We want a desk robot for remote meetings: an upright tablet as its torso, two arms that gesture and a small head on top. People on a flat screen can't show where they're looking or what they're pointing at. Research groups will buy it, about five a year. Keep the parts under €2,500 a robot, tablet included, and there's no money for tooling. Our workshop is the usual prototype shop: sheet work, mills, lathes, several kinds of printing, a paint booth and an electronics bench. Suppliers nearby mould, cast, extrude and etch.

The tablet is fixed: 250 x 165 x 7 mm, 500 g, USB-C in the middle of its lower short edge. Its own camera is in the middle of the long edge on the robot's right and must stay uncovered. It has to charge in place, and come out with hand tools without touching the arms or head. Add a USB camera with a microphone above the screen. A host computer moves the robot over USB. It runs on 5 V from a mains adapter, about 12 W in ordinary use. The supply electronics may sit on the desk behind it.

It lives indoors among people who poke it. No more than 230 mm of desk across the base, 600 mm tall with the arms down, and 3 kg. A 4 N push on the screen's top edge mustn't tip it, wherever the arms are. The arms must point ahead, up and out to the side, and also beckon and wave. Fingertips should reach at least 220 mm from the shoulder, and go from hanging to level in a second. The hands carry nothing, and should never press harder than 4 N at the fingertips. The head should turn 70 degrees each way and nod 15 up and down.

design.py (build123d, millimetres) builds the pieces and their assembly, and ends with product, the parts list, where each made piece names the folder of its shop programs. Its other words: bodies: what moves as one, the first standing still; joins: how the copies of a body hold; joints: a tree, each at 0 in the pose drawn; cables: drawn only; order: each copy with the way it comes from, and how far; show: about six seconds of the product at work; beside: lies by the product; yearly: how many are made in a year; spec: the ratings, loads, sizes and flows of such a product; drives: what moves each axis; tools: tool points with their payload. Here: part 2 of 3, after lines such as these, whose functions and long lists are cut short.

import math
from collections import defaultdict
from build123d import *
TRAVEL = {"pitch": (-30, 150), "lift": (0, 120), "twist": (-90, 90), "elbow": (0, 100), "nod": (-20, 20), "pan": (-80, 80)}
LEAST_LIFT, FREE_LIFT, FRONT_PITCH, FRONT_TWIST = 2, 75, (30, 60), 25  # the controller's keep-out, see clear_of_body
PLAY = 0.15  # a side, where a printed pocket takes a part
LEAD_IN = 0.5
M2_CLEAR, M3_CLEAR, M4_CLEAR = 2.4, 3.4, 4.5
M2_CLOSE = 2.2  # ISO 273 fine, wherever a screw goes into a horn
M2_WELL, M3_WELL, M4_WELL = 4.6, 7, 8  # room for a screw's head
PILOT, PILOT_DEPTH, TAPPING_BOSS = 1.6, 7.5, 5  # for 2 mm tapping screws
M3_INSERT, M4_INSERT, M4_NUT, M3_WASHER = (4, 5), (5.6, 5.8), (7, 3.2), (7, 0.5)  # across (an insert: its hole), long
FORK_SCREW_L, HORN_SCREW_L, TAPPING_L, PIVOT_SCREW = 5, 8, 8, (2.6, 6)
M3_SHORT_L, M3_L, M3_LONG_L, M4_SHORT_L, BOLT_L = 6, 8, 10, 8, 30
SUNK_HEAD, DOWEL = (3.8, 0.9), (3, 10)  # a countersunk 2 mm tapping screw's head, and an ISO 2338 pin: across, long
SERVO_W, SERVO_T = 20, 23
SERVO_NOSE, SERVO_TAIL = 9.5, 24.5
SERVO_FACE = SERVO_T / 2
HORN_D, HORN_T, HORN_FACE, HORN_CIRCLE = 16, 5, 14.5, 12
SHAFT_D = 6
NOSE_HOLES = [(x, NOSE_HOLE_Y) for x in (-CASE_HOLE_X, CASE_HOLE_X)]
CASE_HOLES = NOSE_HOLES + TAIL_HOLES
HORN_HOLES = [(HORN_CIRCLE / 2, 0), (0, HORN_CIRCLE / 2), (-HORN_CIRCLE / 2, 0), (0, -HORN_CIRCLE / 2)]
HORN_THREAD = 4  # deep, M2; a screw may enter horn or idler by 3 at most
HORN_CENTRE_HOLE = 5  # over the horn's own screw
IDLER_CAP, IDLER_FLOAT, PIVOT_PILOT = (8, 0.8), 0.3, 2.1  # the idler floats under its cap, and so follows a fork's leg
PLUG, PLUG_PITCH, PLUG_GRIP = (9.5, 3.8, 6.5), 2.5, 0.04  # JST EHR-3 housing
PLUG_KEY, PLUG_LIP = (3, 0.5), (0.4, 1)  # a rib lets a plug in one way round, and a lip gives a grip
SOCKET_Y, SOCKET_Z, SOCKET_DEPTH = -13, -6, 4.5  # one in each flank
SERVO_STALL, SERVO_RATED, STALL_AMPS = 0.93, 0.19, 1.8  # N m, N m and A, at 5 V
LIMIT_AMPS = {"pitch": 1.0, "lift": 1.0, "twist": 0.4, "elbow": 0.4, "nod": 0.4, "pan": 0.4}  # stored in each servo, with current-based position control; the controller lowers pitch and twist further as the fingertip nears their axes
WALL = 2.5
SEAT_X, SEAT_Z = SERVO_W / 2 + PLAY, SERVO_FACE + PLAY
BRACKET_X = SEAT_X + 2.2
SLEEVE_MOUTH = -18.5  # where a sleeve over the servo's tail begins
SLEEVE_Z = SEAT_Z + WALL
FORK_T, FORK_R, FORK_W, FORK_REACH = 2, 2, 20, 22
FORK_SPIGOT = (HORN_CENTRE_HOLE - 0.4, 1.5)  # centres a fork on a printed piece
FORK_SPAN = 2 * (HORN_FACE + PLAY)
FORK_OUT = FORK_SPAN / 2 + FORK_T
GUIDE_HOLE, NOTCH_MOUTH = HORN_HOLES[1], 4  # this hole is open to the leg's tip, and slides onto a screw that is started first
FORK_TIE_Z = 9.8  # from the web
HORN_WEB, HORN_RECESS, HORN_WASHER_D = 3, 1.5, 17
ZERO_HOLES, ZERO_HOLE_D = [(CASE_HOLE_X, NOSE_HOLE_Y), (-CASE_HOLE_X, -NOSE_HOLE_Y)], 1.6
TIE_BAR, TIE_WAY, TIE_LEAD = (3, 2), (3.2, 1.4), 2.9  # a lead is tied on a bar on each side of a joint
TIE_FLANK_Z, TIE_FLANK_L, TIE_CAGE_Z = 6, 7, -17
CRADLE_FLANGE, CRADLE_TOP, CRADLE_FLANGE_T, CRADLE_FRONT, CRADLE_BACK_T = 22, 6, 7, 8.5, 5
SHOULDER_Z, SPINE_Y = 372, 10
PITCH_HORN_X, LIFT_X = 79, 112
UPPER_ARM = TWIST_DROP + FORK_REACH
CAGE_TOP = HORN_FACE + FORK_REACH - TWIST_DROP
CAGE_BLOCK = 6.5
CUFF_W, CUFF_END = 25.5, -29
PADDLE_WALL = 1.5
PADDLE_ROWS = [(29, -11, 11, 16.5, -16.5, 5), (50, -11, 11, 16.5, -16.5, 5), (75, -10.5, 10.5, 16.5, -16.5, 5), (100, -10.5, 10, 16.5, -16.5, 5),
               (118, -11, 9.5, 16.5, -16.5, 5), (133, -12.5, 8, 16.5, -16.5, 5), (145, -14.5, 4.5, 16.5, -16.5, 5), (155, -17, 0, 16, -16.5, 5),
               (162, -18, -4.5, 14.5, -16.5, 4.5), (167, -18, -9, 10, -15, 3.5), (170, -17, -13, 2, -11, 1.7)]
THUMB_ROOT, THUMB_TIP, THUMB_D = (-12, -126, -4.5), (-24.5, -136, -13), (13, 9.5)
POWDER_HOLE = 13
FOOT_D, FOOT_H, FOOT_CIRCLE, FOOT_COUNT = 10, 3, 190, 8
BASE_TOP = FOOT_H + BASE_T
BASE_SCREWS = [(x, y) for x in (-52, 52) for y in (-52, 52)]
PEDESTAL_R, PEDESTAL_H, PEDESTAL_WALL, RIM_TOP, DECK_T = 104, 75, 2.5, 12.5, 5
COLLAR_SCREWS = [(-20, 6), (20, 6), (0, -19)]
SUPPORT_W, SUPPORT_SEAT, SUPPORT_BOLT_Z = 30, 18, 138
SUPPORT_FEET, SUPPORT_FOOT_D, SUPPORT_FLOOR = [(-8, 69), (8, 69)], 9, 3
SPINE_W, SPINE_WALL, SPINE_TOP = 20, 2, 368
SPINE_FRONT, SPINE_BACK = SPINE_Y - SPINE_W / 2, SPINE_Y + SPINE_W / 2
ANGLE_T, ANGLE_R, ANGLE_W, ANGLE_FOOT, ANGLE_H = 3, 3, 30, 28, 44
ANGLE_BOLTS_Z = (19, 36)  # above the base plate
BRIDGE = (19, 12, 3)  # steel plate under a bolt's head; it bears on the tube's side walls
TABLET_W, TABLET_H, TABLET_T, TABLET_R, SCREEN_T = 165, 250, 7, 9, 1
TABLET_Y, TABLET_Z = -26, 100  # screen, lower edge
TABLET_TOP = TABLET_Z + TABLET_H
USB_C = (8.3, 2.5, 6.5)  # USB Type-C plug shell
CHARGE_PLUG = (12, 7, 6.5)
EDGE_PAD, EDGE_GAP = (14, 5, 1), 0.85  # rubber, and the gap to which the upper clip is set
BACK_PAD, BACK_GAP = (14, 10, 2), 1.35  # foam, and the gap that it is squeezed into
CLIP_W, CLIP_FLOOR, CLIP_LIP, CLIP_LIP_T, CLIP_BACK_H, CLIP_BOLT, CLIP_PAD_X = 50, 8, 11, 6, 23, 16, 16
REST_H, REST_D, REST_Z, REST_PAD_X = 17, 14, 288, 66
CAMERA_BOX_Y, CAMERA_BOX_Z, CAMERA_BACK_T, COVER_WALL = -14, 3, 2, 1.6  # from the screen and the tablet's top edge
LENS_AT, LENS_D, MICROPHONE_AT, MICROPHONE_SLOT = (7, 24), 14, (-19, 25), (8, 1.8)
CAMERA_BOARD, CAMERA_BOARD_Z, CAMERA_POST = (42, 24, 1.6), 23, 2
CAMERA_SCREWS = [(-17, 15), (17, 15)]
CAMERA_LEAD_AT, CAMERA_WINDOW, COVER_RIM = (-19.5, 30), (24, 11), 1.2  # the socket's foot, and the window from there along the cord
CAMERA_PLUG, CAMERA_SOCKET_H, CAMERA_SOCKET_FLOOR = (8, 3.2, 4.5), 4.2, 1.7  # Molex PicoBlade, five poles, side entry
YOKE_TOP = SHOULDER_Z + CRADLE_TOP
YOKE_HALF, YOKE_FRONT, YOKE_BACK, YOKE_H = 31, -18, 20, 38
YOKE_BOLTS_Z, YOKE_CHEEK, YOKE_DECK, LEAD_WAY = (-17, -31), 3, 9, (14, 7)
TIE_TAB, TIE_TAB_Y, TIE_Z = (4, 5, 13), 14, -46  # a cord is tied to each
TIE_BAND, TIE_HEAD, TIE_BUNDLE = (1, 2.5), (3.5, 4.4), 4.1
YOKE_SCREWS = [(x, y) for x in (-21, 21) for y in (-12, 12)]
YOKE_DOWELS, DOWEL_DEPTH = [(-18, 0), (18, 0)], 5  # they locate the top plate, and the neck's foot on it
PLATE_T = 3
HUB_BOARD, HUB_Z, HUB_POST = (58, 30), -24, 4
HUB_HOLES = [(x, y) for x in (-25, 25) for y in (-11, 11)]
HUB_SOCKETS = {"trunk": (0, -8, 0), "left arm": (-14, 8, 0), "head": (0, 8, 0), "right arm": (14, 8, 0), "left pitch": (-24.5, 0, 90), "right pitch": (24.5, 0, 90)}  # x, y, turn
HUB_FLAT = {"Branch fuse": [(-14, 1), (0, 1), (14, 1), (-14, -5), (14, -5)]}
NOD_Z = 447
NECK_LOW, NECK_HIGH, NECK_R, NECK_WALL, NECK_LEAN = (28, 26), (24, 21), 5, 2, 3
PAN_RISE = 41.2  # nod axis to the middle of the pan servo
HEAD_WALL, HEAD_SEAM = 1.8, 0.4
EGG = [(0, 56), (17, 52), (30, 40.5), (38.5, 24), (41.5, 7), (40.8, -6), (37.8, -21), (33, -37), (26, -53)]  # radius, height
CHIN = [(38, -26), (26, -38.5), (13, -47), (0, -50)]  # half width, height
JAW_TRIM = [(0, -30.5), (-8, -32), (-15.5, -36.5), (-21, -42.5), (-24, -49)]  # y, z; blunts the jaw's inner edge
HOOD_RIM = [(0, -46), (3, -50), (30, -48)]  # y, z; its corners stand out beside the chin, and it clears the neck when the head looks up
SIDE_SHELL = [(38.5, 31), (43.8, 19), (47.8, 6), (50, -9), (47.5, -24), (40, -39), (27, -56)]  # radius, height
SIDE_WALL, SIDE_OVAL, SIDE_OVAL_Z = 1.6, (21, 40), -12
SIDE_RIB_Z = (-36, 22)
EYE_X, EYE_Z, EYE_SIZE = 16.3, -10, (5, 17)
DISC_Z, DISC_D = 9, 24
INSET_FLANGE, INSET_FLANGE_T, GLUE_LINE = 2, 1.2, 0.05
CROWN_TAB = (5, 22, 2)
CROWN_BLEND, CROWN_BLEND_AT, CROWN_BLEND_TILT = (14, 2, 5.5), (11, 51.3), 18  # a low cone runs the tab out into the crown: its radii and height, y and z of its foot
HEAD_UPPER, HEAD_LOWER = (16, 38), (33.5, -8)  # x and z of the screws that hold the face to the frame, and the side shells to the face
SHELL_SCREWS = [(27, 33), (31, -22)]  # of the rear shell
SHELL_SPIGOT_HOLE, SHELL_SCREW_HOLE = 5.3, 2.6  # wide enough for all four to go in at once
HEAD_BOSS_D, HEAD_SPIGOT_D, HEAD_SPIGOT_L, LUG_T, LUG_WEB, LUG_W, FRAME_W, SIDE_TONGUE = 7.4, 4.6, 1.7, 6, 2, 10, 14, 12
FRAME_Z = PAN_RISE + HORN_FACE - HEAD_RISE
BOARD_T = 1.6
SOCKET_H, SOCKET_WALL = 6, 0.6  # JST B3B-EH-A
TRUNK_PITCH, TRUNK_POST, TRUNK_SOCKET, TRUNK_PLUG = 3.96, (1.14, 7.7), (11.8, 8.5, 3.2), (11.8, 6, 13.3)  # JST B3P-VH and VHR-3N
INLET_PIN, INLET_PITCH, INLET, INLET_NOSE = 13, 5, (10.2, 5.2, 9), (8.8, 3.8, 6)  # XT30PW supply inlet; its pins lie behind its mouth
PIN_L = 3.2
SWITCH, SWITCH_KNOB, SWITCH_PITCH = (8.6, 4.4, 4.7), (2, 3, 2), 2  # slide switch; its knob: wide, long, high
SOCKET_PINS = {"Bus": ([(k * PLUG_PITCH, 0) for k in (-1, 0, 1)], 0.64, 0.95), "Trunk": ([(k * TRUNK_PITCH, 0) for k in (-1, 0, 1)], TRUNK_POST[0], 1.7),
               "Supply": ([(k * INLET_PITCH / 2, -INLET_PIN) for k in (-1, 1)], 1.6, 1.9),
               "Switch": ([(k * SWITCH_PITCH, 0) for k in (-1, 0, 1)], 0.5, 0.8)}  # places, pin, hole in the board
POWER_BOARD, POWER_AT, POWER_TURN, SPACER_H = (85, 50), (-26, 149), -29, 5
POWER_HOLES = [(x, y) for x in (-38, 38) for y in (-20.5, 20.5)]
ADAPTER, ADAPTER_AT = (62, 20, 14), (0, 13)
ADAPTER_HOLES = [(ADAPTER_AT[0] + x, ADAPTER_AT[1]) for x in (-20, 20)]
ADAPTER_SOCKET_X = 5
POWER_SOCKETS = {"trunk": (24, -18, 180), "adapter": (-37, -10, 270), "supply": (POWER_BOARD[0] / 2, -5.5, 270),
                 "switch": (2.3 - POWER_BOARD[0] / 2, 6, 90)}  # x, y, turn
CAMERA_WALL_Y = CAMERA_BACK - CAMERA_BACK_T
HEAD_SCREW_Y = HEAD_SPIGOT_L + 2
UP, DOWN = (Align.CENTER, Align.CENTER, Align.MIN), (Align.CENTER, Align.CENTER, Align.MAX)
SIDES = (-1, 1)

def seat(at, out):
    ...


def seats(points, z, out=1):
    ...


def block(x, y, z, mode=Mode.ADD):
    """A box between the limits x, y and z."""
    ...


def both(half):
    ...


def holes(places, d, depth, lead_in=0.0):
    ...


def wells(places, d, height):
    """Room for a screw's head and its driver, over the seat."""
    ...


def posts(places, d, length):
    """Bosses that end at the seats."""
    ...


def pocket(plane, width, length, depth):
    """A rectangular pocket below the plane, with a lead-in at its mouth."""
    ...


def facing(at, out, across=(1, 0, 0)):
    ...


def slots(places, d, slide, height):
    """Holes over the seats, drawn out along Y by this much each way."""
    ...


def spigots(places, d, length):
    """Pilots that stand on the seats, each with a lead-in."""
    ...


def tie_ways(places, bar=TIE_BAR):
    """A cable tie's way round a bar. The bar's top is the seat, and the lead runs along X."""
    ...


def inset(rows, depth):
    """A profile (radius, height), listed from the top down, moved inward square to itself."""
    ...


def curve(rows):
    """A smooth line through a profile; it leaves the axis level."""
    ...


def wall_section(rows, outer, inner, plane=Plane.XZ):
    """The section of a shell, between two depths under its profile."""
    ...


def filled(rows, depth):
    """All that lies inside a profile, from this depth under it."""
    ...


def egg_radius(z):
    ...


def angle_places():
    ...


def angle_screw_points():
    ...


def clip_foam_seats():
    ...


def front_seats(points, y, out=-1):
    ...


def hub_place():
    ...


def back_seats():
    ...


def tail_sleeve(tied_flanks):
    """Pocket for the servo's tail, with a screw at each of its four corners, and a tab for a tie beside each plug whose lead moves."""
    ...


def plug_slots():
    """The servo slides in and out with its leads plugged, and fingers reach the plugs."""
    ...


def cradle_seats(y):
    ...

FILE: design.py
def fork_leg(centre_hole=HORN_CENTRE_HOLE):
    """The outline of a leg, about the joint's axis, with the tip toward +Y."""
    throat = GUIDE_HOLE[1] + M2_CLOSE / 2
    with BuildSketch() as leg:
        Rectangle(FORK_W, FORK_REACH, align=(Align.CENTER, Align.MAX))
        Circle(FORK_W / 2)
        Circle(centre_hole / 2, mode=Mode.SUBTRACT)
        with Locations(*HORN_HOLES):
            Circle(M2_CLOSE / 2, mode=Mode.SUBTRACT)
        half = [(M2_CLOSE / 2, GUIDE_HOLE[1]), (M2_CLOSE / 2, throat), (NOTCH_MOUTH / 2, FORK_W / 2)]
        Polygon(*half, *[(-x, y) for x, y in reversed(half)], align=None, mode=Mode.SUBTRACT)
        with Locations(*[(x, -y) for x, y in NOSE_HOLES]):
            Circle(ZERO_HOLE_D / 2, mode=Mode.SUBTRACT)
        with Locations(*[(side * (TIE_BAR[0] + FORK_T) / 2, FORK_TIE_Z - FORK_REACH) for side in SIDES]):
            RectangleRounded(FORK_T, TIE_WAY[0], 0.5, mode=Mode.SUBTRACT)
    return leg.sketch


def fork_tie_place():
    """On the leg that lies on the horn; X points to the leg's tip."""
    return Location(facing((FORK_OUT, 0, FORK_TIE_Z), (1, 0, 0), (0, 0, 1)))


def make_fork():
    """Folded U that grips a servo by horn and idler. The web's outer face is z = 0."""
    with BuildPart() as p:
        with BuildSketch(Plane.XZ) as section:
            Rectangle(2 * FORK_OUT, FORK_REACH + FORK_W / 2, align=(Align.CENTER, Align.MIN))
            fillet(section.vertices().group_by(Axis.Y)[0], FORK_R + FORK_T)
            with Locations((0, FORK_T)):
                RectangleRounded(FORK_SPAN, 3 * FORK_REACH, FORK_R, align=(Align.CENTER, Align.MIN), mode=Mode.SUBTRACT)
        extrude(amount=FORK_W / 2, both=True)
        with BuildSketch(Plane.YZ):
            add(Pos(0, FORK_REACH) * fork_leg())
        extrude(amount=FORK_OUT, both=True, mode=Mode.INTERSECT)
        holes(seats(HORN_HOLES, FORK_T), M2_CLOSE, FORK_T)
        holes(seats([(0, 0)], FORK_T), HORN_CENTRE_HOLE, FORK_T)
        holes(seats(ZERO_HOLES, FORK_T), ZERO_HOLE_D, FORK_T)
    return p.part


def cage_tie_place():
    return Location(facing((BRACKET_X, 0, TIE_CAGE_Z), (1, 0, 0), (0, 0, -1)))


def make_twist_cage():
    """The upper arm: the lift fork is screwed on top, and the twist servo hangs in it, horn down."""
    shelf, roof, skirt = -SERVO_FACE - WALL, CAGE_TOP + CAGE_BLOCK, SERVO_FACE - 1
    nose, tail = SERVO_NOSE + 0.7, -SERVO_TAIL - 0.7
    with BuildPart() as p:
        with BuildSketch(Plane.YZ) as outline:
            Polygon((-FORK_OUT, CAGE_TOP), (FORK_OUT, CAGE_TOP), (FORK_OUT, CAGE_TOP + 3), (nose, shelf - 2), (nose, skirt), (tail, skirt), (tail, CAGE_TOP + 3), (-FORK_OUT, CAGE_TOP + 3), align=None)
            fillet(outline.vertices(), 1)
        extrude(amount=BRACKET_X, both=True)
        pocket(facing((0, 0, skirt), (0, 0, 1)), 2 * SEAT_X, 3 * SERVO_TAIL, skirt + SERVO_FACE)
        block(both(SEAT_X), (-13, 2 * nose), (roof, shelf), Mode.SUBTRACT)
        block(both(SEAT_X), (2 * tail, -FORK_OUT), (CAGE_TOP, shelf), Mode.SUBTRACT)
        plug_slots()
        tie_ways([cage_tie_place()])
        holes(back_seats(), M2_CLEAR, WALL)
        wells(seats(NOSE_HOLES, shelf, -1), M2_WELL, shelf - CAGE_TOP)
        spigots(seats([(0, 0)], CAGE_TOP, -1), *FORK_SPIGOT)
        holes(seats(HORN_HOLES, CAGE_TOP, -1), PILOT, CAGE_BLOCK)
    return p.part


def paddle_body(rows, depth):
    with BuildPart() as body:
        for along, palm, back, rear, front, radius in rows:
            with BuildSketch(facing(((rear + front) / 2, -along, (palm + back) / 2), (0, -1, 0))):
                RectangleRounded(rear - front - 2 * depth, back - palm - 2 * depth, radius - depth)
        loft()
    return body.part


def make_left_paddle():
    """Forearm and hand in one, hollow, with a cuff over the elbow servo's tail."""
    thumb = Vector(THUMB_TIP) - Vector(THUMB_ROOT)
    with BuildPart() as p:
        add(paddle_body(PADDLE_ROWS, 0))
        with Locations(seat(THUMB_ROOT, thumb)):
            Cone(THUMB_D[0] / 2, THUMB_D[1] / 2, thumb.length, align=UP)
        with Locations(seat(THUMB_TIP, thumb)):
            Sphere(THUMB_D[1] / 2 + 0.05)
        add(paddle_body([(PADDLE_ROWS[0][0] + WALL, *PADDLE_ROWS[0][1:]), *PADDLE_ROWS[1:-3]], PADDLE_WALL), mode=Mode.SUBTRACT)
        with BuildSketch(facing((0, SLEEVE_MOUTH, 0), (0, -1, 0))):
            RectangleRounded(CUFF_W, 2 * SLEEVE_Z, 2)
        extrude(amount=SLEEVE_MOUTH - CUFF_END)
        tail_sleeve([1])
        holes([seat((0, -SERVO_TAIL, 0), (0, 1, 0))], POWDER_HOLE, PADDLE_ROWS[0][0] + WALL + 1 - SERVO_TAIL)
    return p.part


def make_right_paddle():
    with BuildPart() as p:
        add(mirror(make_left_paddle(), Plane.YZ, mode=Mode.PRIVATE))
    return p.part


def pan_servo_place():
    """The pan servo in the nod servo's frame."""
    return Location(Plane((0, -PAN_RISE, 0), x_dir=(0, 0, -1), z_dir=(0, -1, 0)))


def make_head_cradle():
    """Nods with the nod servo's case, and carries the pan servo on a shelf."""
    pan = pan_servo_place()
    with BuildPart() as shelf:
        block(both(BRACKET_X), (-SERVO_TAIL - 0.7, SERVO_NOSE + 0.7), (-SERVO_FACE - WALL, -SERVO_FACE + 2.5))
        pocket(facing((0, 0, -SERVO_FACE + 2.5), (0, 0, 1)), 2 * SEAT_X, 3 * SERVO_TAIL, 2.5)
    with BuildPart() as p:
        with BuildSketch(facing((0, SLEEVE_MOUTH, 0), (0, -1, 0))):
            RectangleRounded(2 * BRACKET_X, 2 * SLEEVE_Z, 2)
        extrude(amount=PAN_RISE - SERVO_FACE + SLEEVE_MOUTH)
        add(pan * shelf.part)
        tail_sleeve([-1])
        holes([pan * place for place in back_seats()], M2_CLEAR, WALL)
        wells([pan * place for place in back_seats()[:2]], M2_WELL, 3)
    return p.part


# ---- Head
def head_seats(points, y, out):
    return front_seats([(side * x, z) for x, z in points for side in SIDES], y, out)


def make_head_frame():
    """Turns with the pan horn; the face is screwed to its lugs."""
    x, z = HEAD_UPPER
    with BuildPart() as p:
        with BuildSketch(Plane.XY.offset(FRAME_Z - HORN_RECESS)):
            Circle(HORN_D / 2 + 5.5)
            RectangleRounded(2 * x + LUG_W + 1, FRAME_W, 2)
        extrude(amount=HORN_WEB + HORN_RECESS)
        with BuildSketch(Plane.XZ):
            with Locations((-x, z), (x, z)):
                Circle(LUG_W / 2)
                Rectangle(LUG_W, z - FRAME_Z, align=(Align.CENTER, Align.MAX))
        extrude(amount=LUG_T / 2, both=True)
        holes(seats([(0, 0)], FRAME_Z - HORN_RECESS, -1), HORN_D + 2 * PLAY, HORN_RECESS, 0.3)
        holes(seats(HORN_HOLES, FRAME_Z + HORN_WEB), M2_CLOSE, HORN_WEB)
        holes(seats(ZERO_HOLES, FRAME_Z + HORN_WEB), ZERO_HOLE_D, HORN_WEB + HORN_RECESS)
        # a hole and a slot take the face's spigots, from either side
        for side in SIDES:
            for d, y in ((HEAD_SPIGOT_D + 2 * PLAY, side * LUG_WEB / 2), (M2_CLEAR, 0)):
                wells(front_seats([(-x, z)], y, side), d, LUG_T / 2)
                slots([Location(facing((x, y, z), (0, side, 0), (0, 0, 1)))], d, 0.4, LUG_T / 2)
    return p.part


def eye_place(side):
    """On the head's axis, with -Y toward the eye."""
    return Rot(0, 0, side * math.degrees(math.asin(EYE_X / egg_radius(EYE_Z))))


def eye_prism(grow):
    with BuildPart() as prism:
        with BuildSketch(Plane.XZ.offset(20)):
            with Locations((0, EYE_Z)):
                Ellipse(EYE_SIZE[0] / 2 + grow, EYE_SIZE[1] / 2 + grow)
        extrude(amount=30)
    return prism.part


def disc_prism(grow):
    with BuildPart() as prism:
        with BuildSketch(Plane.XZ.offset(20)):
            with Locations((0, DISC_Z)):
                Circle(DISC_D / 2 + grow)
        extrude(amount=30)
    return prism.part


def front_shell(outer, inner):
    with BuildPart() as shell:
        revolve(wall_section(EGG, outer, inner), axis=-Axis.Z, revolution_arc=180)
    return shell.part


def face_inset(prism):
    """Lies flush in the face, on a flange that is bonded behind it."""
    with BuildPart() as p:
        add(front_shell(0, HEAD_WALL + INSET_FLANGE_T))
        add(prism(INSET_FLANGE), mode=Mode.INTERSECT)
        add(front_shell(-1, HEAD_WALL + GLUE_LINE) - prism(0), mode=Mode.SUBTRACT)
    return p.part


def make_eye():
    return face_inset(eye_prism)


def make_forehead_disc():
    return face_inset(disc_prism)


def tongue_notches():
    block(both(50), both(LUG_T / 2 + PLAY), [HEAD_LOWER[1] + z for z in both(SIDE_TONGUE / 2 + PLAY)], Mode.SUBTRACT)


def make_face_shell():
    """Screwed to the frame; the side shells and then the rear shell are screwed to it, each by itself."""
    ends = head_seats([HEAD_UPPER, HEAD_LOWER], -LUG_T / 2, 1) + head_seats(SHELL_SCREWS, 0, 1)
    with BuildPart() as bosses:
        posts(ends, HEAD_BOSS_D, 40)
        add(filled(EGG, HEAD_WALL / 2), mode=Mode.INTERSECT)
    with BuildPart() as p:
        add(front_shell(0, HEAD_WALL))
        with BuildSketch(Plane.XZ):
            with BuildLine():
                jaw = Spline(*CHIN, *[(-x, z) for x, z in CHIN[-2::-1]])
                Polyline(jaw @ 1, (-CHIN[0][0], -60), (CHIN[0][0], -60), jaw @ 0)
            make_face()
        extrude(amount=50, mode=Mode.SUBTRACT)
        with BuildSketch(Plane.YZ):
            with BuildLine():
                trim = Spline(*JAW_TRIM)
                Polyline(trim @ 1, (0, JAW_TRIM[-1][1]), trim @ 0)
            make_face()
        extrude(amount=50, both=True, mode=Mode.SUBTRACT)
        tongue_notches()
        add(bosses.part)
        spigots(ends, HEAD_SPIGOT_D, HEAD_SPIGOT_L)
        holes([end * Pos(0, 0, HEAD_SPIGOT_L) for end in ends], PILOT, PILOT_DEPTH, 0.3)
        add([eye_place(side) * eye_prism(PLAY) for side in SIDES] + [disc_prism(0.3)], mode=Mode.SUBTRACT)
    return p.part


def make_rear_shell():
    with BuildPart() as bosses:
        posts(head_seats(SHELL_SCREWS, 0, -1), HEAD_BOSS_D, 45)
        add(Rot(0, 0, 180) * filled(EGG, HEAD_WALL / 2), mode=Mode.INTERSECT)
    with BuildPart() as tab:
        with BuildSketch(Plane.YZ):
            with Locations((CROWN_TAB[1] / 2 + 1, EGG[0][1] - 4)):
                Ellipse(CROWN_TAB[1] / 2, CROWN_TAB[2] + 4)
        extrude(amount=CROWN_TAB[0] / 2, both=True)
        fillet(tab.edges().filter_by(GeomType.ELLIPSE), 1.2)
        with Locations(Pos(0, *CROWN_BLEND_AT) * Rot(-CROWN_BLEND_TILT, 0, 0)):
            Cone(*CROWN_BLEND, align=UP)
        add(Rot(0, 0, 180) * filled(EGG, HEAD_WALL / 2), mode=Mode.SUBTRACT)
    with BuildPart() as p:
        revolve(wall_section(EGG, 0, HEAD_WALL), axis=Axis.Z, revolution_arc=180)
        add(tab.part)
        with BuildSketch(Plane.YZ):
            Polygon((-5, 70), (-5, -60), (HOOD_RIM[2][0], -60), HOOD_RIM[2], HOOD_RIM[1], (HEAD_SEAM, HOOD_RIM[0][1]), (HEAD_SEAM, 70), align=None)
        extrude(amount=50, both=True, mode=Mode.SUBTRACT)
        tongue_notches()
        add(bosses.part)
        holes(head_seats(SHELL_SCREWS, 0, -1), SHELL_SPIGOT_HOLE, HEAD_SPIGOT_L + 0.3, 0.3)
        holes(head_seats(SHELL_SCREWS, HEAD_SCREW_Y, 1), SHELL_SCREW_HOLE, HEAD_SCREW_Y)
        wells(head_seats(SHELL_SCREWS, HEAD_SCREW_Y, 1), M2_WELL, 50)
    return p.part


def make_side_shell():
    """Stands off the head on a tongue, which lies in a notch of the face's rim. Either side of the tongue takes the face's spigot."""
    x, z = HEAD_LOWER
    with BuildPart() as p:
        revolve(wall_section(SIDE_SHELL, 0, SIDE_WALL, Plane.YZ), axis=-Axis.Z, revolution_arc=180)
        with BuildSketch(Plane.YZ):
            with Locations((0, SIDE_OVAL_Z)):
                Ellipse(*SIDE_OVAL)
        extrude(amount=60, mode=Mode.INTERSECT)
        # a rib closes the gap to the head
        with BuildSketch(Plane.XZ):
            with BuildLine():
                a, b = curve(inset(SIDE_SHELL, SIDE_WALL / 2)), curve(inset(EGG, -0.5)[2:])
                Line(a @ 0, b @ 0)
                Line(a @ 1, b @ 1)
            make_face()
            with Locations((0, SIDE_RIB_Z[0])):
                Rectangle(60, SIDE_RIB_Z[1] - SIDE_RIB_Z[0], align=(Align.MIN, Align.MIN), mode=Mode.INTERSECT)
        extrude(amount=SIDE_WALL / 2, both=True)
        with BuildSketch(Plane.XZ):
            with Locations((x - 4.5, z)):
                RectangleRounded(SIDE_SHELL[3][0] - 1 - x + 4.5, SIDE_TONGUE, 0.5, align=(Align.MIN, Align.CENTER))
        extrude(amount=LUG_T / 2, both=True)
        for side in SIDES:
            holes(front_seats([HEAD_LOWER], side * LUG_T / 2, side), HEAD_SPIGOT_D + 2 * PLAY, (LUG_T - LUG_WEB) / 2, 0.3)
        holes(front_seats([HEAD_LOWER], -LUG_T / 2), M2_CLEAR, LUG_T)
    return p.part


# ---- Boards
def on_board(frame, site):
    return frame * Pos(*site[:2], BOARD_T) * Rot(0, 0, site[2])


def socket_kind(name):
    return {"trunk": "Trunk", "supply": "Supply", "switch": "Switch"}.get(name, "Bus")


def board(size, fixings, d, sockets):
    with BuildPart() as p:
        with BuildSketch():
            RectangleRounded(*size, 2)
        extrude(amount=BOARD_T)
        holes(seats(fixings, BOARD_T), d, BOARD_T)
        for name, site in sockets.items():
            points, _, hole = SOCKET_PINS[socket_kind(name)]
            holes([on_board(Pos(), site) * Pos(x, y) for x, y in points], hole, BOARD_T)
    return p.part


def make_power_board():
    return board(POWER_BOARD, POWER_HOLES + ADAPTER_HOLES, 3.2, POWER_SOCKETS)


def make_hub_board():
    return board(HUB_BOARD, HUB_HOLES, 2.2, HUB_SOCKETS)


# ---- Bought parts
def socket_places():
    return {side: Location(facing((side * (SERVO_W / 2 - SOCKET_DEPTH), SOCKET_Y, SOCKET_Z), (side, 0, 0), (0, 1, 0))) for side in SIDES}


def keyed_room(places, plug, depth):
    """A socket's room for a plug and its rib, over the seats."""
    with Locations(*places):
        Box(plug[0] - PLUG_GRIP, plug[1] - PLUG_GRIP, depth, align=UP, mode=Mode.SUBTRACT)
        with Locations((0, plug[1] / 2)):
            Box(PLUG_KEY[0] + 0.2, 2 * PLUG_KEY[1] + 0.2, depth, align=UP, mode=Mode.SUBTRACT)


def make_servo_case():
    """Three-part case round motor, spur gears, encoder and driver."""
    with BuildPart() as p:
        with BuildSketch():
            with Locations((0, (SERVO_NOSE - SERVO_TAIL) / 2)):
                RectangleRounded(SERVO_W, SERVO_NOSE + SERVO_TAIL, 1.8)
        extrude(amount=SERVO_FACE, both=True)
        chamfer(p.edges().filter_by(Axis.Z, reverse=True), 0.3)
        with BuildSketch(Plane.XY.offset(4), Plane.XY.offset(-3)):
            with Locations((0, (SERVO_NOSE - SERVO_TAIL) / 2)):
                Rectangle(SERVO_W + 1, SERVO_NOSE + SERVO_TAIL + 1)
                RectangleRounded(SERVO_W - 0.6, SERVO_NOSE + SERVO_TAIL - 0.6, 1.5, mode=Mode.SUBTRACT)
        extrude(amount=0.4, mode=Mode.SUBTRACT)
        recess = SERVO_FACE - HORN_FACE + HORN_T
        for side in SIDES:
            holes(seats([(0, 0)], side * SERVO_FACE, side), HORN_D + 0.6, recess + 0.05)
        holes(seats(CASE_HOLES, SERVO_FACE), PILOT, SERVO_T)
        holes(seats([(0, 0)], SERVO_FACE), SHAFT_D + 0.06, 14.05)
        posts(seats([(0, 0)], -SERVO_FACE, -1), SHAFT_D, recess + 0.1)  # the idler's pivot
        holes(seats([(0, 0)], -SERVO_FACE, -1), PIVOT_PILOT, PIVOT_SCREW[1] + 0.5)
        keyed_room(socket_places().values(), PLUG, PLUG[2])
    return p.part


def make_servo_output():
    with BuildPart() as p:
        posts(seats([(0, 0)], HORN_FACE), HORN_D, HORN_T)
        chamfer(p.faces().sort_by(Axis.Z)[-1].edges(), LEAD_IN)
        posts(seats([(0, 0)], HORN_FACE), SHAFT_D, HORN_FACE - SERVO_FACE + 14)
        holes(seats(HORN_HOLES, HORN_FACE), 2, HORN_THREAD)
        holes(seats([(0, 0)], HORN_FACE), HORN_CENTRE_HOLE, 1.5)
    return p.part


def make_idler():
    with BuildPart() as p:
        posts(seats([(0, 0)], -HORN_FACE, -1), HORN_D, HORN_T)
        chamfer(p.faces().sort_by(Axis.Z)[0].edges(), LEAD_IN)
        holes(seats([(0, 0)], -HORN_FACE, -1), SHAFT_D + 0.06, HORN_T)
        holes(seats([(0, 0)], -HORN_FACE, -1), IDLER_CAP[0] + 0.4, HORN_FACE - SERVO_FACE + IDLER_FLOAT)
        holes(seats(HORN_HOLES, -HORN_FACE, -1), PILOT, HORN_T)
    return p.part


def idler_cap_seat():
    return seat((0, 0, -SERVO_FACE - IDLER_CAP[1]), (0, 0, -1))


def make_idler_cap():
    with BuildPart() as p:
        posts([idler_cap_seat()], *IDLER_CAP)
        holes([idler_cap_seat()], PIVOT_SCREW[0] + 0.2, IDLER_CAP[1])
    return p.part


def make_plug(size):
    """A crimp housing; it goes into its socket along -Z."""
    with BuildPart() as p:
        Box(*size, align=UP)
        chamfer(p.faces().sort_by(Axis.Z)[0].edges(), 0.3)
        block(both(PLUG_KEY[0] / 2), (0, size[1] / 2 + PLUG_KEY[1]), (LEAD_IN, size[2]))
        block(both(size[0] / 2 + PLUG_LIP[0]), both(size[1] / 2), (size[2] - PLUG_LIP[1], size[2]))
    return p.part


def socket_body(place, plug, height, floor):
    with Locations(place):
        with Locations((0, PLUG_KEY[1] / 2)):
            Box(plug[0] + 2 * SOCKET_WALL, plug[1] + PLUG_KEY[1] + 2 * SOCKET_WALL, height, align=UP)
    keyed_room([place * Pos(0, 0, floor)], plug, height)


def solder_pins(kind):
    points, pin, _ = SOCKET_PINS[kind]
    with Locations(*points):
        Box(pin, pin, PIN_L, align=DOWN)


def make_bus_socket():
    with BuildPart() as p:
        socket_body(Pos(), PLUG, SOCKET_H, SOCKET_H - SOCKET_DEPTH)
        solder_pins("Bus")
    return p.part


def make_trunk_socket():
    """Three posts, and a wall behind them that lets the plug on one way round."""
    width, depth, floor = TRUNK_SOCKET
    with BuildPart() as p:
        Box(*TRUNK_SOCKET, align=UP)
        block(both(TRUNK_PITCH), (TRUNK_PLUG[1] / 2 - 0.6, depth / 2), (floor, floor + TRUNK_POST[1]))
        with Locations((0, 0, floor)):
            with GridLocations(TRUNK_PITCH, 0, 3, 1):
                Box(TRUNK_POST[0], TRUNK_POST[0], TRUNK_POST[1], align=UP)
        solder_pins("Trunk")
    return p.part


def make_trunk_plug():
    width, depth, height = TRUNK_PLUG
    with BuildPart() as p:
        block(both(width / 2), (-depth / 2 - 0.8, depth / 2 - 0.8), (0, height))
        fillet(p.edges().filter_by(Axis.Z), 0.5)
        with GridLocations(TRUNK_PITCH, 0, 3, 1):
            Box(TRUNK_POST[0] - PLUG_GRIP, TRUNK_POST[0] - PLUG_GRIP, TRUNK_POST[1] + 1, align=UP, mode=Mode.SUBTRACT)
    return p.part


def inlet_nose(shrink):
    """The XT30's outline: two corners are cut off, so that it mates one way round."""
    with BuildSketch() as nose:
        Rectangle(INLET_NOSE[0] - shrink, INLET_NOSE[1] - shrink)
        chamfer(nose.vertices().group_by(Axis.X)[-1], 1.2)
    return nose.sketch


def make_supply_inlet():
    """Its frame: the middle of its mouth, with Z pointing out."""
    points, pin, _ = SOCKET_PINS["Supply"]
    with BuildPart() as p:
        Box(*INLET, align=DOWN)
        extrude(inlet_nose(PLUG_GRIP), -INLET_NOSE[2] - 1, mode=Mode.SUBTRACT)
        posts(seats([(x, 0) for x in both(INLET_PITCH / 2)], -INLET[2]), 2.7, INLET_PIN + 1.5 - INLET[2])
        posts(front_seats(points, INLET[1] / 2 + PIN_L, 1), pin, INLET[1] / 2 + PIN_L)
    return p.part


def make_supply_plug():
    with BuildPart() as p:
        Box(*INLET, align=UP)
        fillet(p.edges().filter_by(Axis.Z), 1)
        extrude(inlet_nose(0), -INLET_NOSE[2])
    return p.part


def make_slide_switch():
    """Its knob stands out over the board's edge."""
    width, knob_l, knob_h = SWITCH_KNOB
    with BuildPart() as p:
        Box(*SWITCH, align=UP)
        block(both(width / 2), (0, SWITCH[1] / 2 + knob_l), [SWITCH[2] / 2 + z for z in both(knob_h / 2)])
        solder_pins("Switch")
    return p.part


def make_flat_part(size):
    """A fuse or chip that is soldered flat on its board."""
    with BuildPart() as p:
        Box(*size, align=UP)
    return p.part


def usb_socket(place):
    with BuildSketch(place) as mouth:
        SlotOverall(USB_C[0] - PLUG_GRIP, USB_C[1] - PLUG_GRIP)
    extrude(mouth.sketch, USB_C[2], mode=Mode.SUBTRACT)


def make_tablet():
    """Its frame: the middle of the screen's lower edge."""
    with BuildPart() as p:
        with BuildSketch(Plane.XZ.offset(-SCREEN_T)):
            RectangleRounded(TABLET_W, TABLET_H, TABLET_R, align=(Align.CENTER, Align.MIN))
        extrude(amount=SCREEN_T - TABLET_T)
        fillet(p.faces().sort_by(Axis.Y)[-1].edges(), 1)
        usb_socket(Pos(0, TABLET_T / 2))
    return p.part


def make_tablet_screen():
    with BuildPart() as p:
        with BuildSketch(Plane.XZ):
            with Locations((0, TABLET_H / 2)):
                RectangleRounded(TABLET_W - 0.6, TABLET_H - 0.6, TABLET_R - 0.3)
        extrude(amount=-SCREEN_T)
        holes(front_seats([(6 - TABLET_W / 2, TABLET_H / 2)], 0), 3, 0.4)  # front camera
    return p.part


def make_usb_plug():
    with BuildPart() as p:
        Box(*CHARGE_PLUG, align=DOWN)
        fillet(p.edges().filter_by(Axis.Z), 2)
        with BuildSketch():
            SlotOverall(*USB_C[:2])
        extrude(amount=USB_C[2])
    return p.part

def camera_socket_place():
    """It lies on the board's back, with its mouth toward +X."""
    return Location(facing((CAMERA_LEAD_AT[0], CAMERA_WALL_Y - CAMERA_POST + SOCKET_WALL + CAMERA_PLUG[1] / 2, CAMERA_LEAD_AT[1]), (1, 0, 0), (0, 0, -1)))


def make_camera():
    """In the upper clip's frame."""
    back = CAMERA_WALL_Y - CAMERA_POST
    front = back - CAMERA_BOARD[2]
    with BuildPart() as p:
        with BuildSketch(facing((0, back, CAMERA_BOARD_Z), (0, -1, 0))):
            RectangleRounded(*CAMERA_BOARD[:2], 1.5)
        extrude(amount=CAMERA_BOARD[2])
        posts(front_seats([LENS_AT], CAMERA_BOX_Y - 0.5), LENS_D, front - CAMERA_BOX_Y + 0.5)
        holes(front_seats([LENS_AT], CAMERA_BOX_Y - 0.5), 7, 0.8, 0.7)
        posts(front_seats([(MICROPHONE_AT[0] + 1, MICROPHONE_AT[1])], front - 3), 4, 3)
        holes(front_seats(CAMERA_SCREWS, front), 2.2, CAMERA_BOARD[2])
        socket_body(camera_socket_place(), CAMERA_PLUG, CAMERA_SOCKET_H, CAMERA_SOCKET_FLOOR)
    return p.part


def adapter_socket_places():
    """The floor of its bus socket, on top, and the mouth of its USB socket, in one end."""
    return Pos(ADAPTER_SOCKET_X, 0, ADAPTER[2] - SOCKET_DEPTH), Location(facing((ADAPTER[0] / 2, 0, ADAPTER[2] / 2), (-1, 0, 0), (0, 0, 1)))


def make_bus_adapter():
    bus, usb = adapter_socket_places()
    with BuildPart() as p:
        Box(*ADAPTER, align=UP)
        fillet(p.edges().filter_by(Axis.Z), 4)
        fillet(p.faces().sort_by(Axis.Z)[-1].edges(), 2)
        holes(seats([(x - ADAPTER_AT[0], 0) for x, _ in ADAPTER_HOLES], 0, -1), 3, 8)
        keyed_room([bus], PLUG, PLUG[2])
        usb_socket(usb)
    return p.part


def make_board_foot():
    with BuildPart() as p:
        with BuildSketch():
            RegularPolygon(2.75, 6, major_radius=False)
            Circle(1.5, mode=Mode.SUBTRACT)
        extrude(amount=-SPACER_H)
    return p.part


def make_screw(d, length, head_d, head_h, crown, socket):
    """crown: the head's edge radius; socket: its key size, or 0 for a cross recess."""
    with BuildPart() as p:
        Cylinder(head_d / 2, head_h, align=UP)
        fillet(p.faces().sort_by(Axis.Z)[-1].edges(), crown)
        Cylinder(d / 2, length, align=DOWN)
        with BuildSketch(Plane.XY.offset(head_h)):
            if socket:
                RegularPolygon(socket / 2, 6, major_radius=False)
            else:
                Rectangle(d, d / 4)
                Rectangle(d / 4, d)
        extrude(amount=-head_h * 0.55, mode=Mode.SUBTRACT)
    return p.part


def make_sunk_screw():
    """Its frame: the top of its head."""
    with BuildPart() as p:
        Cone(1, SUNK_HEAD[0] / 2, SUNK_HEAD[1], align=DOWN)
        Cylinder(1, TAPPING_L, align=DOWN)
        with BuildSketch():
            Rectangle(2, 0.5)
            Rectangle(0.5, 2)
        extrude(amount=-0.7, mode=Mode.SUBTRACT)
    return p.part


def make_dowel():
    with BuildPart() as p:
        Cylinder(DOWEL[0] / 2, DOWEL[1], align=UP)
        chamfer(p.edges().filter_by(GeomType.CIRCLE), 0.3)
    return p.part


def make_nut():
    with BuildPart() as p:
        with BuildSketch():
            RegularPolygon(M4_NUT[0] / 2, 6, major_radius=False)
            Circle(2, mode=Mode.SUBTRACT)
        extrude(amount=M4_NUT[1])
    return p.part


def make_washer():
    with BuildPart() as p:
        Cylinder(M3_WASHER[0] / 2, M3_WASHER[1], align=UP)
        holes(seats([(0, 0)], M3_WASHER[1]), 3.2, M3_WASHER[1])
    return p.part


def make_insert(d, size):
    with BuildPart() as p:
        Cylinder(size[0] / 2, size[1], align=DOWN)
        holes([Pos()], d, size[1])
    return p.part


def make_cable_tie(bar, bundle):
    """Drawn tight round a bar, which lies below Z = 0, and a cord, which runs along X."""
    (width, thick), (band, broad) = bar, TIE_BAND
    with BuildPart() as p:
        with BuildSketch(Plane.YZ):
            with Locations((0, bundle - width / 2)):
                for grow, mode in ((band, Mode.ADD), (0, Mode.SUBTRACT)):
                    Circle(width / 2 + grow, mode=mode)
                    Rectangle(width + 2 * grow, thick + bundle - width / 2 + grow, align=(Align.CENTER, Align.MAX), mode=mode)
        extrude(amount=broad / 2, both=True)
        block(both(TIE_HEAD[1] / 2), (width / 2 + band / 2, width / 2 + band + TIE_HEAD[0]), (0.1, 0.1 + TIE_HEAD[1]))
    return p.part


def make_rubber_foot():
    with BuildPart() as p:
        Cone(FOOT_D / 2 - 1, FOOT_D / 2, FOOT_H, align=DOWN)
    return p.part


# ---- Where each copy stands, which link it moves with, and the order of assembly
PLACES, BODIES, JOINS, JOINTS, DRIVES, CABLES = defaultdict(list), defaultdict(list, frame=[]), [], [], [], []
X, Y, Z, DOWNWARD = (1, 0, 0), (0, 1, 0), (0, 0, 1), (0, 0, -1)
HEADING = Rot(0, 0, 90)  # the robot is laid out facing -Y, and stands on the table facing +X


def on_table(v):
    return [round(c, 5) for c in (HEADING * Pos(*v)).position]


def point(frame, x=0.0, y=0.0, z=0.0):
    return on_table((frame * Pos(x, y, z)).position)


def way(frame, direction):
    return [round(v, 5) for v in ((frame * Pos(*direction)).position - frame.position).normalized()]


def copies(piece, body, *places):
    names = [f"{piece}-{len(PLACES[piece]) + k + 1}" for k in range(len(places))]
    PLACES[piece].extend(places)
    BODIES[body].extend(names)
    return names


def put(steps, names, direction=None, travel=0):
    steps.append({"put": names, "from": on_table(direction), "travel": travel} if direction else {"put": names})
    return names[0]


def fasten(steps, piece, body, places, travel=12):
    """Screws, nuts, inserts and plugs: each comes in along its own axis."""
    by_way = defaultdict(list)
    for name, place in zip(names := copies(piece, body, *places), places):
        by_way[tuple(way(place, Z))].append(name)
    for direction, some in by_way.items():
        put(steps, some, direction, travel)
    return names


def screw_on_washers(steps, piece, places, travel=12):
    """M3 screws that would else bear on nylon."""
    fasten(steps, "M3 washer", "frame", places, travel)
    fasten(steps, piece, "frame", [place * Pos(0, 0, M3_WASHER[1]) for place in places], travel + M3_L)


def set_inserts(steps, piece, body, places, host):
    JOINS.extend([name, host, "press"] for name in fasten(steps, piece, body, places, 8))


def put_by_path(steps, names, *moves):
    steps.append({"put": names, "path": [on_table(move) for move in moves]})


def group(steps, name, inner):
    steps.append({"group": name, "steps": inner})
    return ["@" + name]


def put_group(steps, name, inner, direction, travel):
    put(steps, group(steps, name, inner), direction, travel)


def within(frame, places):
    return [frame * place for place in places]


def horn_seats(frame, z, out=1):
    return within(frame, seats(HORN_HOLES, z, out))


def fork_screws(steps, body, fork, points):
    """Machine screws into the aluminium horn, and tapping screws into the idler."""
    for leg, piece in ((1, "Fork screw"), (-1, "Idler screw")):
        fasten(steps, piece, body, within(fork, [seat((leg * FORK_OUT, y, FORK_REACH + z), (leg, 0, 0)) for y, z in points]))


def centre_fork(steps, body, horn, play, name):
    """A bush goes through the fork, which lies this far off the horn."""
    JOINS.append([fasten(steps, "Fork bush", body, [horn * Pos(0, 0, HORN_FACE + play + FORK_T)], 6)[0], name, "press"])


def close_fork(steps, servo, fork, name):
    """The fork hangs on its two guide screws while its bush and the other six go in."""
    body = servo.horn_body
    centre_fork(steps, body, servo.horn, PLAY, name)
    fork_screws(steps, body, fork, [hole for hole in HORN_HOLES if hole != GUIDE_HOLE])


def screw_to_horn(steps, body, horn):
    """A printed link, under its washer."""
    put(steps, copies("Horn washer", body, horn * Pos(0, 0, HORN_FACE + HORN_WEB)), way(horn, Z), 15)
    fasten(steps, "Horn screw", body, horn_seats(horn, HORN_FACE + HORN_WEB + FORK_T), 20)


def spine_seats(heights, out, stand_off=0):
    """On the spine's rear face (out = 1) or its front (out = -1)."""
    return [Location(facing((0, SPINE_Y + out * (SPINE_W / 2 + stand_off), z), (0, out, 0))) for z in heights]


def spine_inserts(steps, heights, host):
    """In a piece that lies on the spine's front."""
    set_inserts(steps, "M4 insert", "frame", spine_seats(heights, 1, -SPINE_W), host)


def spine_bolts(steps, heights, out, bridge_from):
    put(steps, copies("Bridge", "frame", *spine_seats(heights, out)), bridge_from, 30)
    fasten(steps, "Spine bolt", "frame", spine_seats(heights, out, BRIDGE[2]), BOLT_L + 8)


def stick_pads(steps, piece, places, host):
    for name, place in zip(copies(piece, "frame", *places), places):
        put(steps, [name], way(place, Z), 3)
        JOINS.append([name, host, "glue"])


def plug_in(steps, piece, body, place, socket, height):
    """Gives the end of the plug's lead."""
    JOINS.append([fasten(steps, piece, body, [place], 12)[0], socket, "press"])
    return place * Pos(0, 0, height)


def solder(steps, piece, place, board):
    JOINS.append([name := put(steps, copies(piece, "frame", place), way(board[1], Z), 10), board[0], "solder"])
    return name


def solder_flat(steps, board, parts):
    for piece, points in parts.items():
        for x, y in points:
            solder(steps, piece, board[1] * Pos(x, y, BOARD_T), board)


def socket_on(steps, board, sockets, name):
    """Solders a socket to a board, which is its copy and its frame; gives what plug_in needs."""
    place, kind = on_board(board[1], sockets[name]), socket_kind(name)
    floor, height = (TRUNK_SOCKET[2], TRUNK_PLUG[2]) if kind == "Trunk" else (SOCKET_H - SOCKET_DEPTH, PLUG[2])
    return f"{kind} plug", "frame", place * Pos(0, 0, floor), solder(steps, f"{kind} socket", place, board), height


class Servo:
    """One axis: a servo's case on one link, and its output on the next."""

    def __init__(self, joint, case, horn, case_body, horn_body):
        self.joint, self.frame, self.horn, self.body, self.horn_body = joint, case, horn, case_body, horn_body
        self.parts = copies("Servo case", case_body, case) + copies("Servo output", horn_body, horn)

    def add_idler(self, steps, fork):
        """With its cap, and the guide screws on which the fork is hung."""
        put(steps, copies("Idler", self.horn_body, self.horn) + copies("Idler cap", self.body, self.frame), way(self.horn, (0, 0, -1)), 6)
        fasten(steps, "Pivot screw", self.body, [self.frame * idler_cap_seat()])
        fork_screws(steps, self.horn_body, fork, [GUIDE_HOLE])

    def plug(self, steps, side):
        """A lead's plug in one flank."""
        return plug_in(steps, "Bus plug", self.body, self.frame * socket_places()[side], self.parts[0], PLUG[2])

    def over_flank(self, side, along):
        """Between a plug and the tie beside it; along is 1 toward the tie."""
        return via(self.body, self.frame, (side * (SERVO_W / 2 + 7), SOCKET_Y, SOCKET_Z + 4), (0.2 * side * along, 0, along))

    def axis(self, on, moves, direction, angle, speed):
        kind = self.joint.split()[-1]
        low, high = TRAVEL[kind]
        JOINTS.append({"name": self.joint, "type": "hinge", "on": on, "moves": moves, "at": point(self.horn, z=HORN_FACE - HORN_T), "axis": on_table(direction), "range": [low - angle, high - angle]})
        peak = round(SERVO_STALL * LIMIT_AMPS[kind] / STALL_AMPS, 2)
        DRIVES.append({"joint": self.joint, "by": self.parts, "rated": SERVO_RATED, "peak": peak, "speed": speed, "brake": False})


def via(body, frame, at, heading):
    """A point of a lead's way: its link, place and heading, and the direction in which a plug there has its poles."""
    return body, Vector(point(frame, *at)), Vector(on_table(way(frame, heading))), Vector(on_table(way(frame, X)))


def cord(d, *through):
    CABLES.append({"d": d, "finish": "black rubber", "through": [[body, list(at), list(heading)] for body, at, heading, _ in through]})


def lay(through, twist):
    """The direction from the ground core to the data core, at each point of a lead's way."""
    across, last_poles, directions = through[0][3], through[-1][3], []
    for k, (_, _, heading, _) in enumerate(through):
        if k == len(through) - 2 and abs(heading.dot(last_poles)) < 0.01:  # it lies flat into the plug
            across = last_poles * math.copysign(1, across.dot(last_poles))
        if abs(across.dot(heading)) > 0.9:  # it turns in its own plane
            across = through[k - 1][2] * -across.dot(heading)
        across = (across - heading * across.dot(heading)).normalized()
        if 0 < k < len(through) - 1:
            across = across.rotate(Axis((0, 0, 0), heading), twist)
        directions.append(across)
    return directions


def lead(kind, *through, twist=0):
    """Three cores, side by side or twisted, that fan out to like poles of both plugs: ground to pole 1, 5 V to pole 2 and data to pole 3."""
    d, pitch, colours = kind
    directions, last, cores = lay(through, twist), len(through) - 1, ([], [], [])
    turn_over = 180 if directions[-1].dot(through[-1][3]) < 0 else 0  # spread along a lead whose second plug is keyed the other way round
    for k, ((body, at, heading, poles), across) in enumerate(zip(through, directions)):
        axis = Axis((0, 0, 0), heading)
        across = across.rotate(axis, turn_over * k / last)
        if k in (0, last):
            offsets = [poles * pitch * pole for pole in (-1, 0, 1)]
        elif twist:
            offsets = [across.rotate(axis, turn) * (d + 0.02) / math.sqrt(3) for turn in (-150, 90, -30)]
        else:
            offsets = [across * (d + 0.05) * pole for pole in (-1, 0, 1)]
        for core, offset in zip(cores, offsets):
            core.append([body, [round(v, 2) for v in at + offset], list(heading)])
    CABLES.extend({"d": d, "finish": f"{colour} plastic", "through": core} for core, colour in zip(cores, colours))


def tie(steps, piece, body, place, host):
    steps.append({"put": (names := copies(piece, body, place)), "in_place": "tied"})
    JOINS.append([names[0], host, "tie"])


def tied(steps, body, place, host, along):
    """Ties a lead on a bar, and gives its way there."""
    tie(steps, "Lead tie", body, place, host)
    return via(body, place, (0, 0, TIE_LEAD / 2), (along, 0, 0))


def down_tab(side):
    """A cord's way down a tab of the yoke."""
    return [via("frame", YOKE, (side * (YOKE_HALF + TIE_BUNDLE / 2), TIE_TAB_Y, TIE_Z + z), DOWNWARD) for z in (3, -3)]


def leaves(body, plug):
    return via(body, plug, (0, 0, 0), Z)


def enters(body, plug):
    return via(body, plug, (0, 0, 0), (0, 0, -1))


# core diameter, pitch of the poles, colours
BUS = (1.3, PLUG_PITCH, ("#39414b", "#39414b", "#39414b"))  # AWG 22
TRUNK = (1.9, TRUNK_PITCH, ("black", "#9c2a26", "#b8a272"))  # AWG 16
JUMPER = (1.2, PLUG_PITCH, ("black", "#9c2a26", "white"))  # AWG 26; its middle core is idle
BUS_TWIST = 25
USB_D, CAMERA_CORD_D, SUPPLY_D = 3, 3.5, 3.5
CORD_TURN_AT, CORD_TURN_R = (35, 35, 370.5), 14  # the camera's cord goes round the top plate's rear edge
WORLD, YOKE = Pos(), Pos(0, SPINE_Y, YOKE_TOP)
LOWER_EDGE, UPPER_EDGE = Pos(0, TABLET_Y, TABLET_Z), Pos(0, TABLET_Y, TABLET_TOP)
HUB = YOKE * hub_place()
NOD_FORK = Pos(0, SPINE_Y - NECK_LEAN, NOD_Z - FORK_REACH)
POWER = Pos(*POWER_AT, SPACER_H) * Rot(0, 0, POWER_TURN)
HORN_OUT = Location(facing((0, 0, 0), X, Y))
ARM_SPEED, HEAD_SPEED = 150, 100  # degrees a second


def build_stand(order):
    """Gives the hub's sockets."""
    put(order, copies("Base plate", "frame", Pos(0, 0, FOOT_H)))
    for place in angle_places():
        put(order, copies("Spine angle", "frame", place), Z, 10)
    fasten(order, "M3 screw", "frame", seats(angle_screw_points(), FOOT_H, -1))
    put(order, copies("Spine", "frame", Pos(0, SPINE_Y, BASE_TOP)), Z, ANGLE_H + 5)
    heights = [BASE_TOP + z for z in ANGLE_BOLTS_Z]
    fasten(order, "Spine bolt", "frame", spine_seats(heights, -1, ANGLE_T), BOLT_L + 8)
    fasten(order, "Spine nut", "frame", spine_seats(heights, 1, ANGLE_T))

    collar, support, shell = [], [], []
    set_inserts(collar, "M3 insert", "frame", seats(COLLAR_SCREWS, PEDESTAL_H, -1), put(collar, copies("Collar", "frame", Pos(0, 0, PEDESTAL_H))))
    name = put(support, copies("Rear support", "frame", WORLD))
    set_inserts(support, "M3 insert", "frame", seats(SUPPORT_FEET, SUPPORT_SEAT, -1), name)
    set_inserts(support, "M4 insert", "frame", front_seats([(0, SUPPORT_BOLT_Z)], SPINE_BACK), name)
    set_inserts(shell, "M4 insert", "frame", seats(BASE_SCREWS, BASE_TOP, -1), put(shell, copies("Pedestal", "frame", WORLD)))
    put_group(shell, "collar", collar, Z, DECK_T + 5)
    screw_on_washers(shell, "M3 long screw", seats(COLLAR_SCREWS, PEDESTAL_H - DECK_T, -1))
    put_group(order, "pedestal", shell, Z, SPINE_TOP + 5)
    fasten(order, "Base screw", "frame", seats(BASE_SCREWS, FOOT_H, -1))
    # the support is bolted to the spine as that stands, and only then screwed down
    put_group(order, "rear support", support, Z, SPINE_TOP)
    spine_bolts(order, [SUPPORT_BOLT_Z], -1, (0, -1, 0))
    screw_on_washers(order, "M3 screw", seats(SUPPORT_FEET, SUPPORT_SEAT - SUPPORT_FLOOR, -1), SUPPORT_SEAT)
    feet = copies("Rubber foot", "frame", *[Rot(0, 0, 360 * k / FOOT_COUNT) * Pos(FOOT_CIRCLE / 2, 0, FOOT_H) for k in range(FOOT_COUNT)])
    put(order, feet, (0, 0, -1), 5)
    JOINS.extend([foot, "Base plate-1", "glue"] for foot in feet)

    pad_face, clip, rest, yoke, hub = TABLET_T + BACK_GAP, [], [], [], []
    name = put(clip, copies("Lower clip", "frame", LOWER_EDGE))
    spine_inserts(clip, [TABLET_Z + CLIP_BOLT], name)
    stick_pads(clip, "Edge pad", [LOWER_EDGE * Pos(side * CLIP_PAD_X, (TABLET_T + SCREEN_T) / 2, -EDGE_GAP) for side in SIDES], name)
    stick_pads(clip, "Back pad", within(LOWER_EDGE, clip_foam_seats()), name)
    put_group(order, "lower clip", clip, (0, -1, 0), 30)
    spine_bolts(order, [TABLET_Z + CLIP_BOLT], 1, X)
    name = put(rest, copies("Back rest", "frame", Pos(0, TABLET_Y, REST_Z)))
    spine_inserts(rest, [REST_Z], name)
    stick_pads(rest, "Back pad", [Location(facing((side * REST_PAD_X, TABLET_Y + pad_face, REST_Z), (0, -1, 0))) for side in SIDES], name)
    put_group(order, "back rest", rest, (0, -1, 0), 30)
    spine_bolts(order, [REST_Z], 1, Y)

    name, heights = put(yoke, copies("Yoke", "frame", YOKE)), [YOKE_TOP + z for z in YOKE_BOLTS_Z]
    set_inserts(yoke, "M3 insert", "frame", within(YOKE, seats(YOKE_SCREWS, 0)), name)
    set_inserts(yoke, "Dowel", "frame", within(YOKE, seats(YOKE_DOWELS, -DOWEL_DEPTH)), name)
    spine_inserts(yoke, heights, name)
    put_group(order, "yoke", yoke, (0, -1, 0), 40)
    spine_bolts(order, heights, 1, Y)
    board = put(hub, copies("Hub board", "frame", HUB)), HUB
    sockets = {name: socket_on(hub, board, HUB_SOCKETS, name) for name in HUB_SOCKETS}
    solder_flat(hub, board, HUB_FLAT)
    put_group(order, "hub", hub, Y, 10)
    fasten(order, "Tapping screw", "frame", within(HUB, seats(HUB_HOLES, BOARD_T)))
    return sockets


def build_shoulder(steps, hand, side, root, shoulder):
    """The pitch servo in its cradle, under the top plate. Gives the servo, the cradle and the end of the servo's lead."""
    servo = Servo(f"{hand} pitch", root * Pos(PITCH_HORN_X - HORN_FACE) * HORN_OUT, shoulder * Pos(PITCH_HORN_X - HORN_FACE - LIFT_X) * HORN_OUT, "frame", f"{hand} shoulder")
    cradle, drive = [], []
    name = put(cradle, copies("Shoulder cradle", "frame", servo.frame))
    set_inserts(cradle, "M3 insert", "frame", within(servo.frame, cradle_seats(CRADLE_TOP)), name)
    put(drive, servo.parts)
    lead_end = servo.plug(drive, side)
    put_group(cradle, f"{hand} pitch servo", drive, way(servo.frame, Z), SERVO_T + 2)
    fasten(cradle, "Tapping screw", "frame", within(servo.frame, back_seats()))
    put_group(steps, f"{hand} pitch drive", cradle, (0, 0, -1), 15)
    fasten(steps, "M3 screw", "frame", within(servo.frame, cradle_seats(CRADLE_TOP + PLATE_T)))
    return servo, name, lead_end


def arm_frames(side, pose):
    """Both arms are the same chain of brackets; the right one is turned half round the spine. X points outward, -Z down the limb."""
    root = Pos(0, SPINE_Y, SHOULDER_Z) * Rot(0, 0, 90 - 90 * side)
    shoulder = root * Pos(LIFT_X) * Rot(-side * pose["pitch"], 0, 0)
    upper = shoulder * Rot(0, -pose["lift"], 0)
    elbow = upper * Rot(0, 0, side * pose["twist"])
    forearm = elbow * Pos(0, 0, -UPPER_ARM) * Rot(-side * pose["elbow"], 0, 0)
    return root, shoulder, upper, elbow, forearm


def clear_of_body(pitch, lift, twist):
    """The controller's keep-out for one arm, at any bend of its elbow; twist counts outward. It also keeps the hand on its own side, so that the two never meet."""
    in_front = FRONT_PITCH[0] <= pitch <= FRONT_PITCH[1]
    if lift < LEAST_LIFT and not in_front:
        return pitch >= 0 and abs(twist) <= lift / 2
    return lift >= FREE_LIFT or -twist <= lift / 2 + (FRONT_TWIST if in_front else 0)
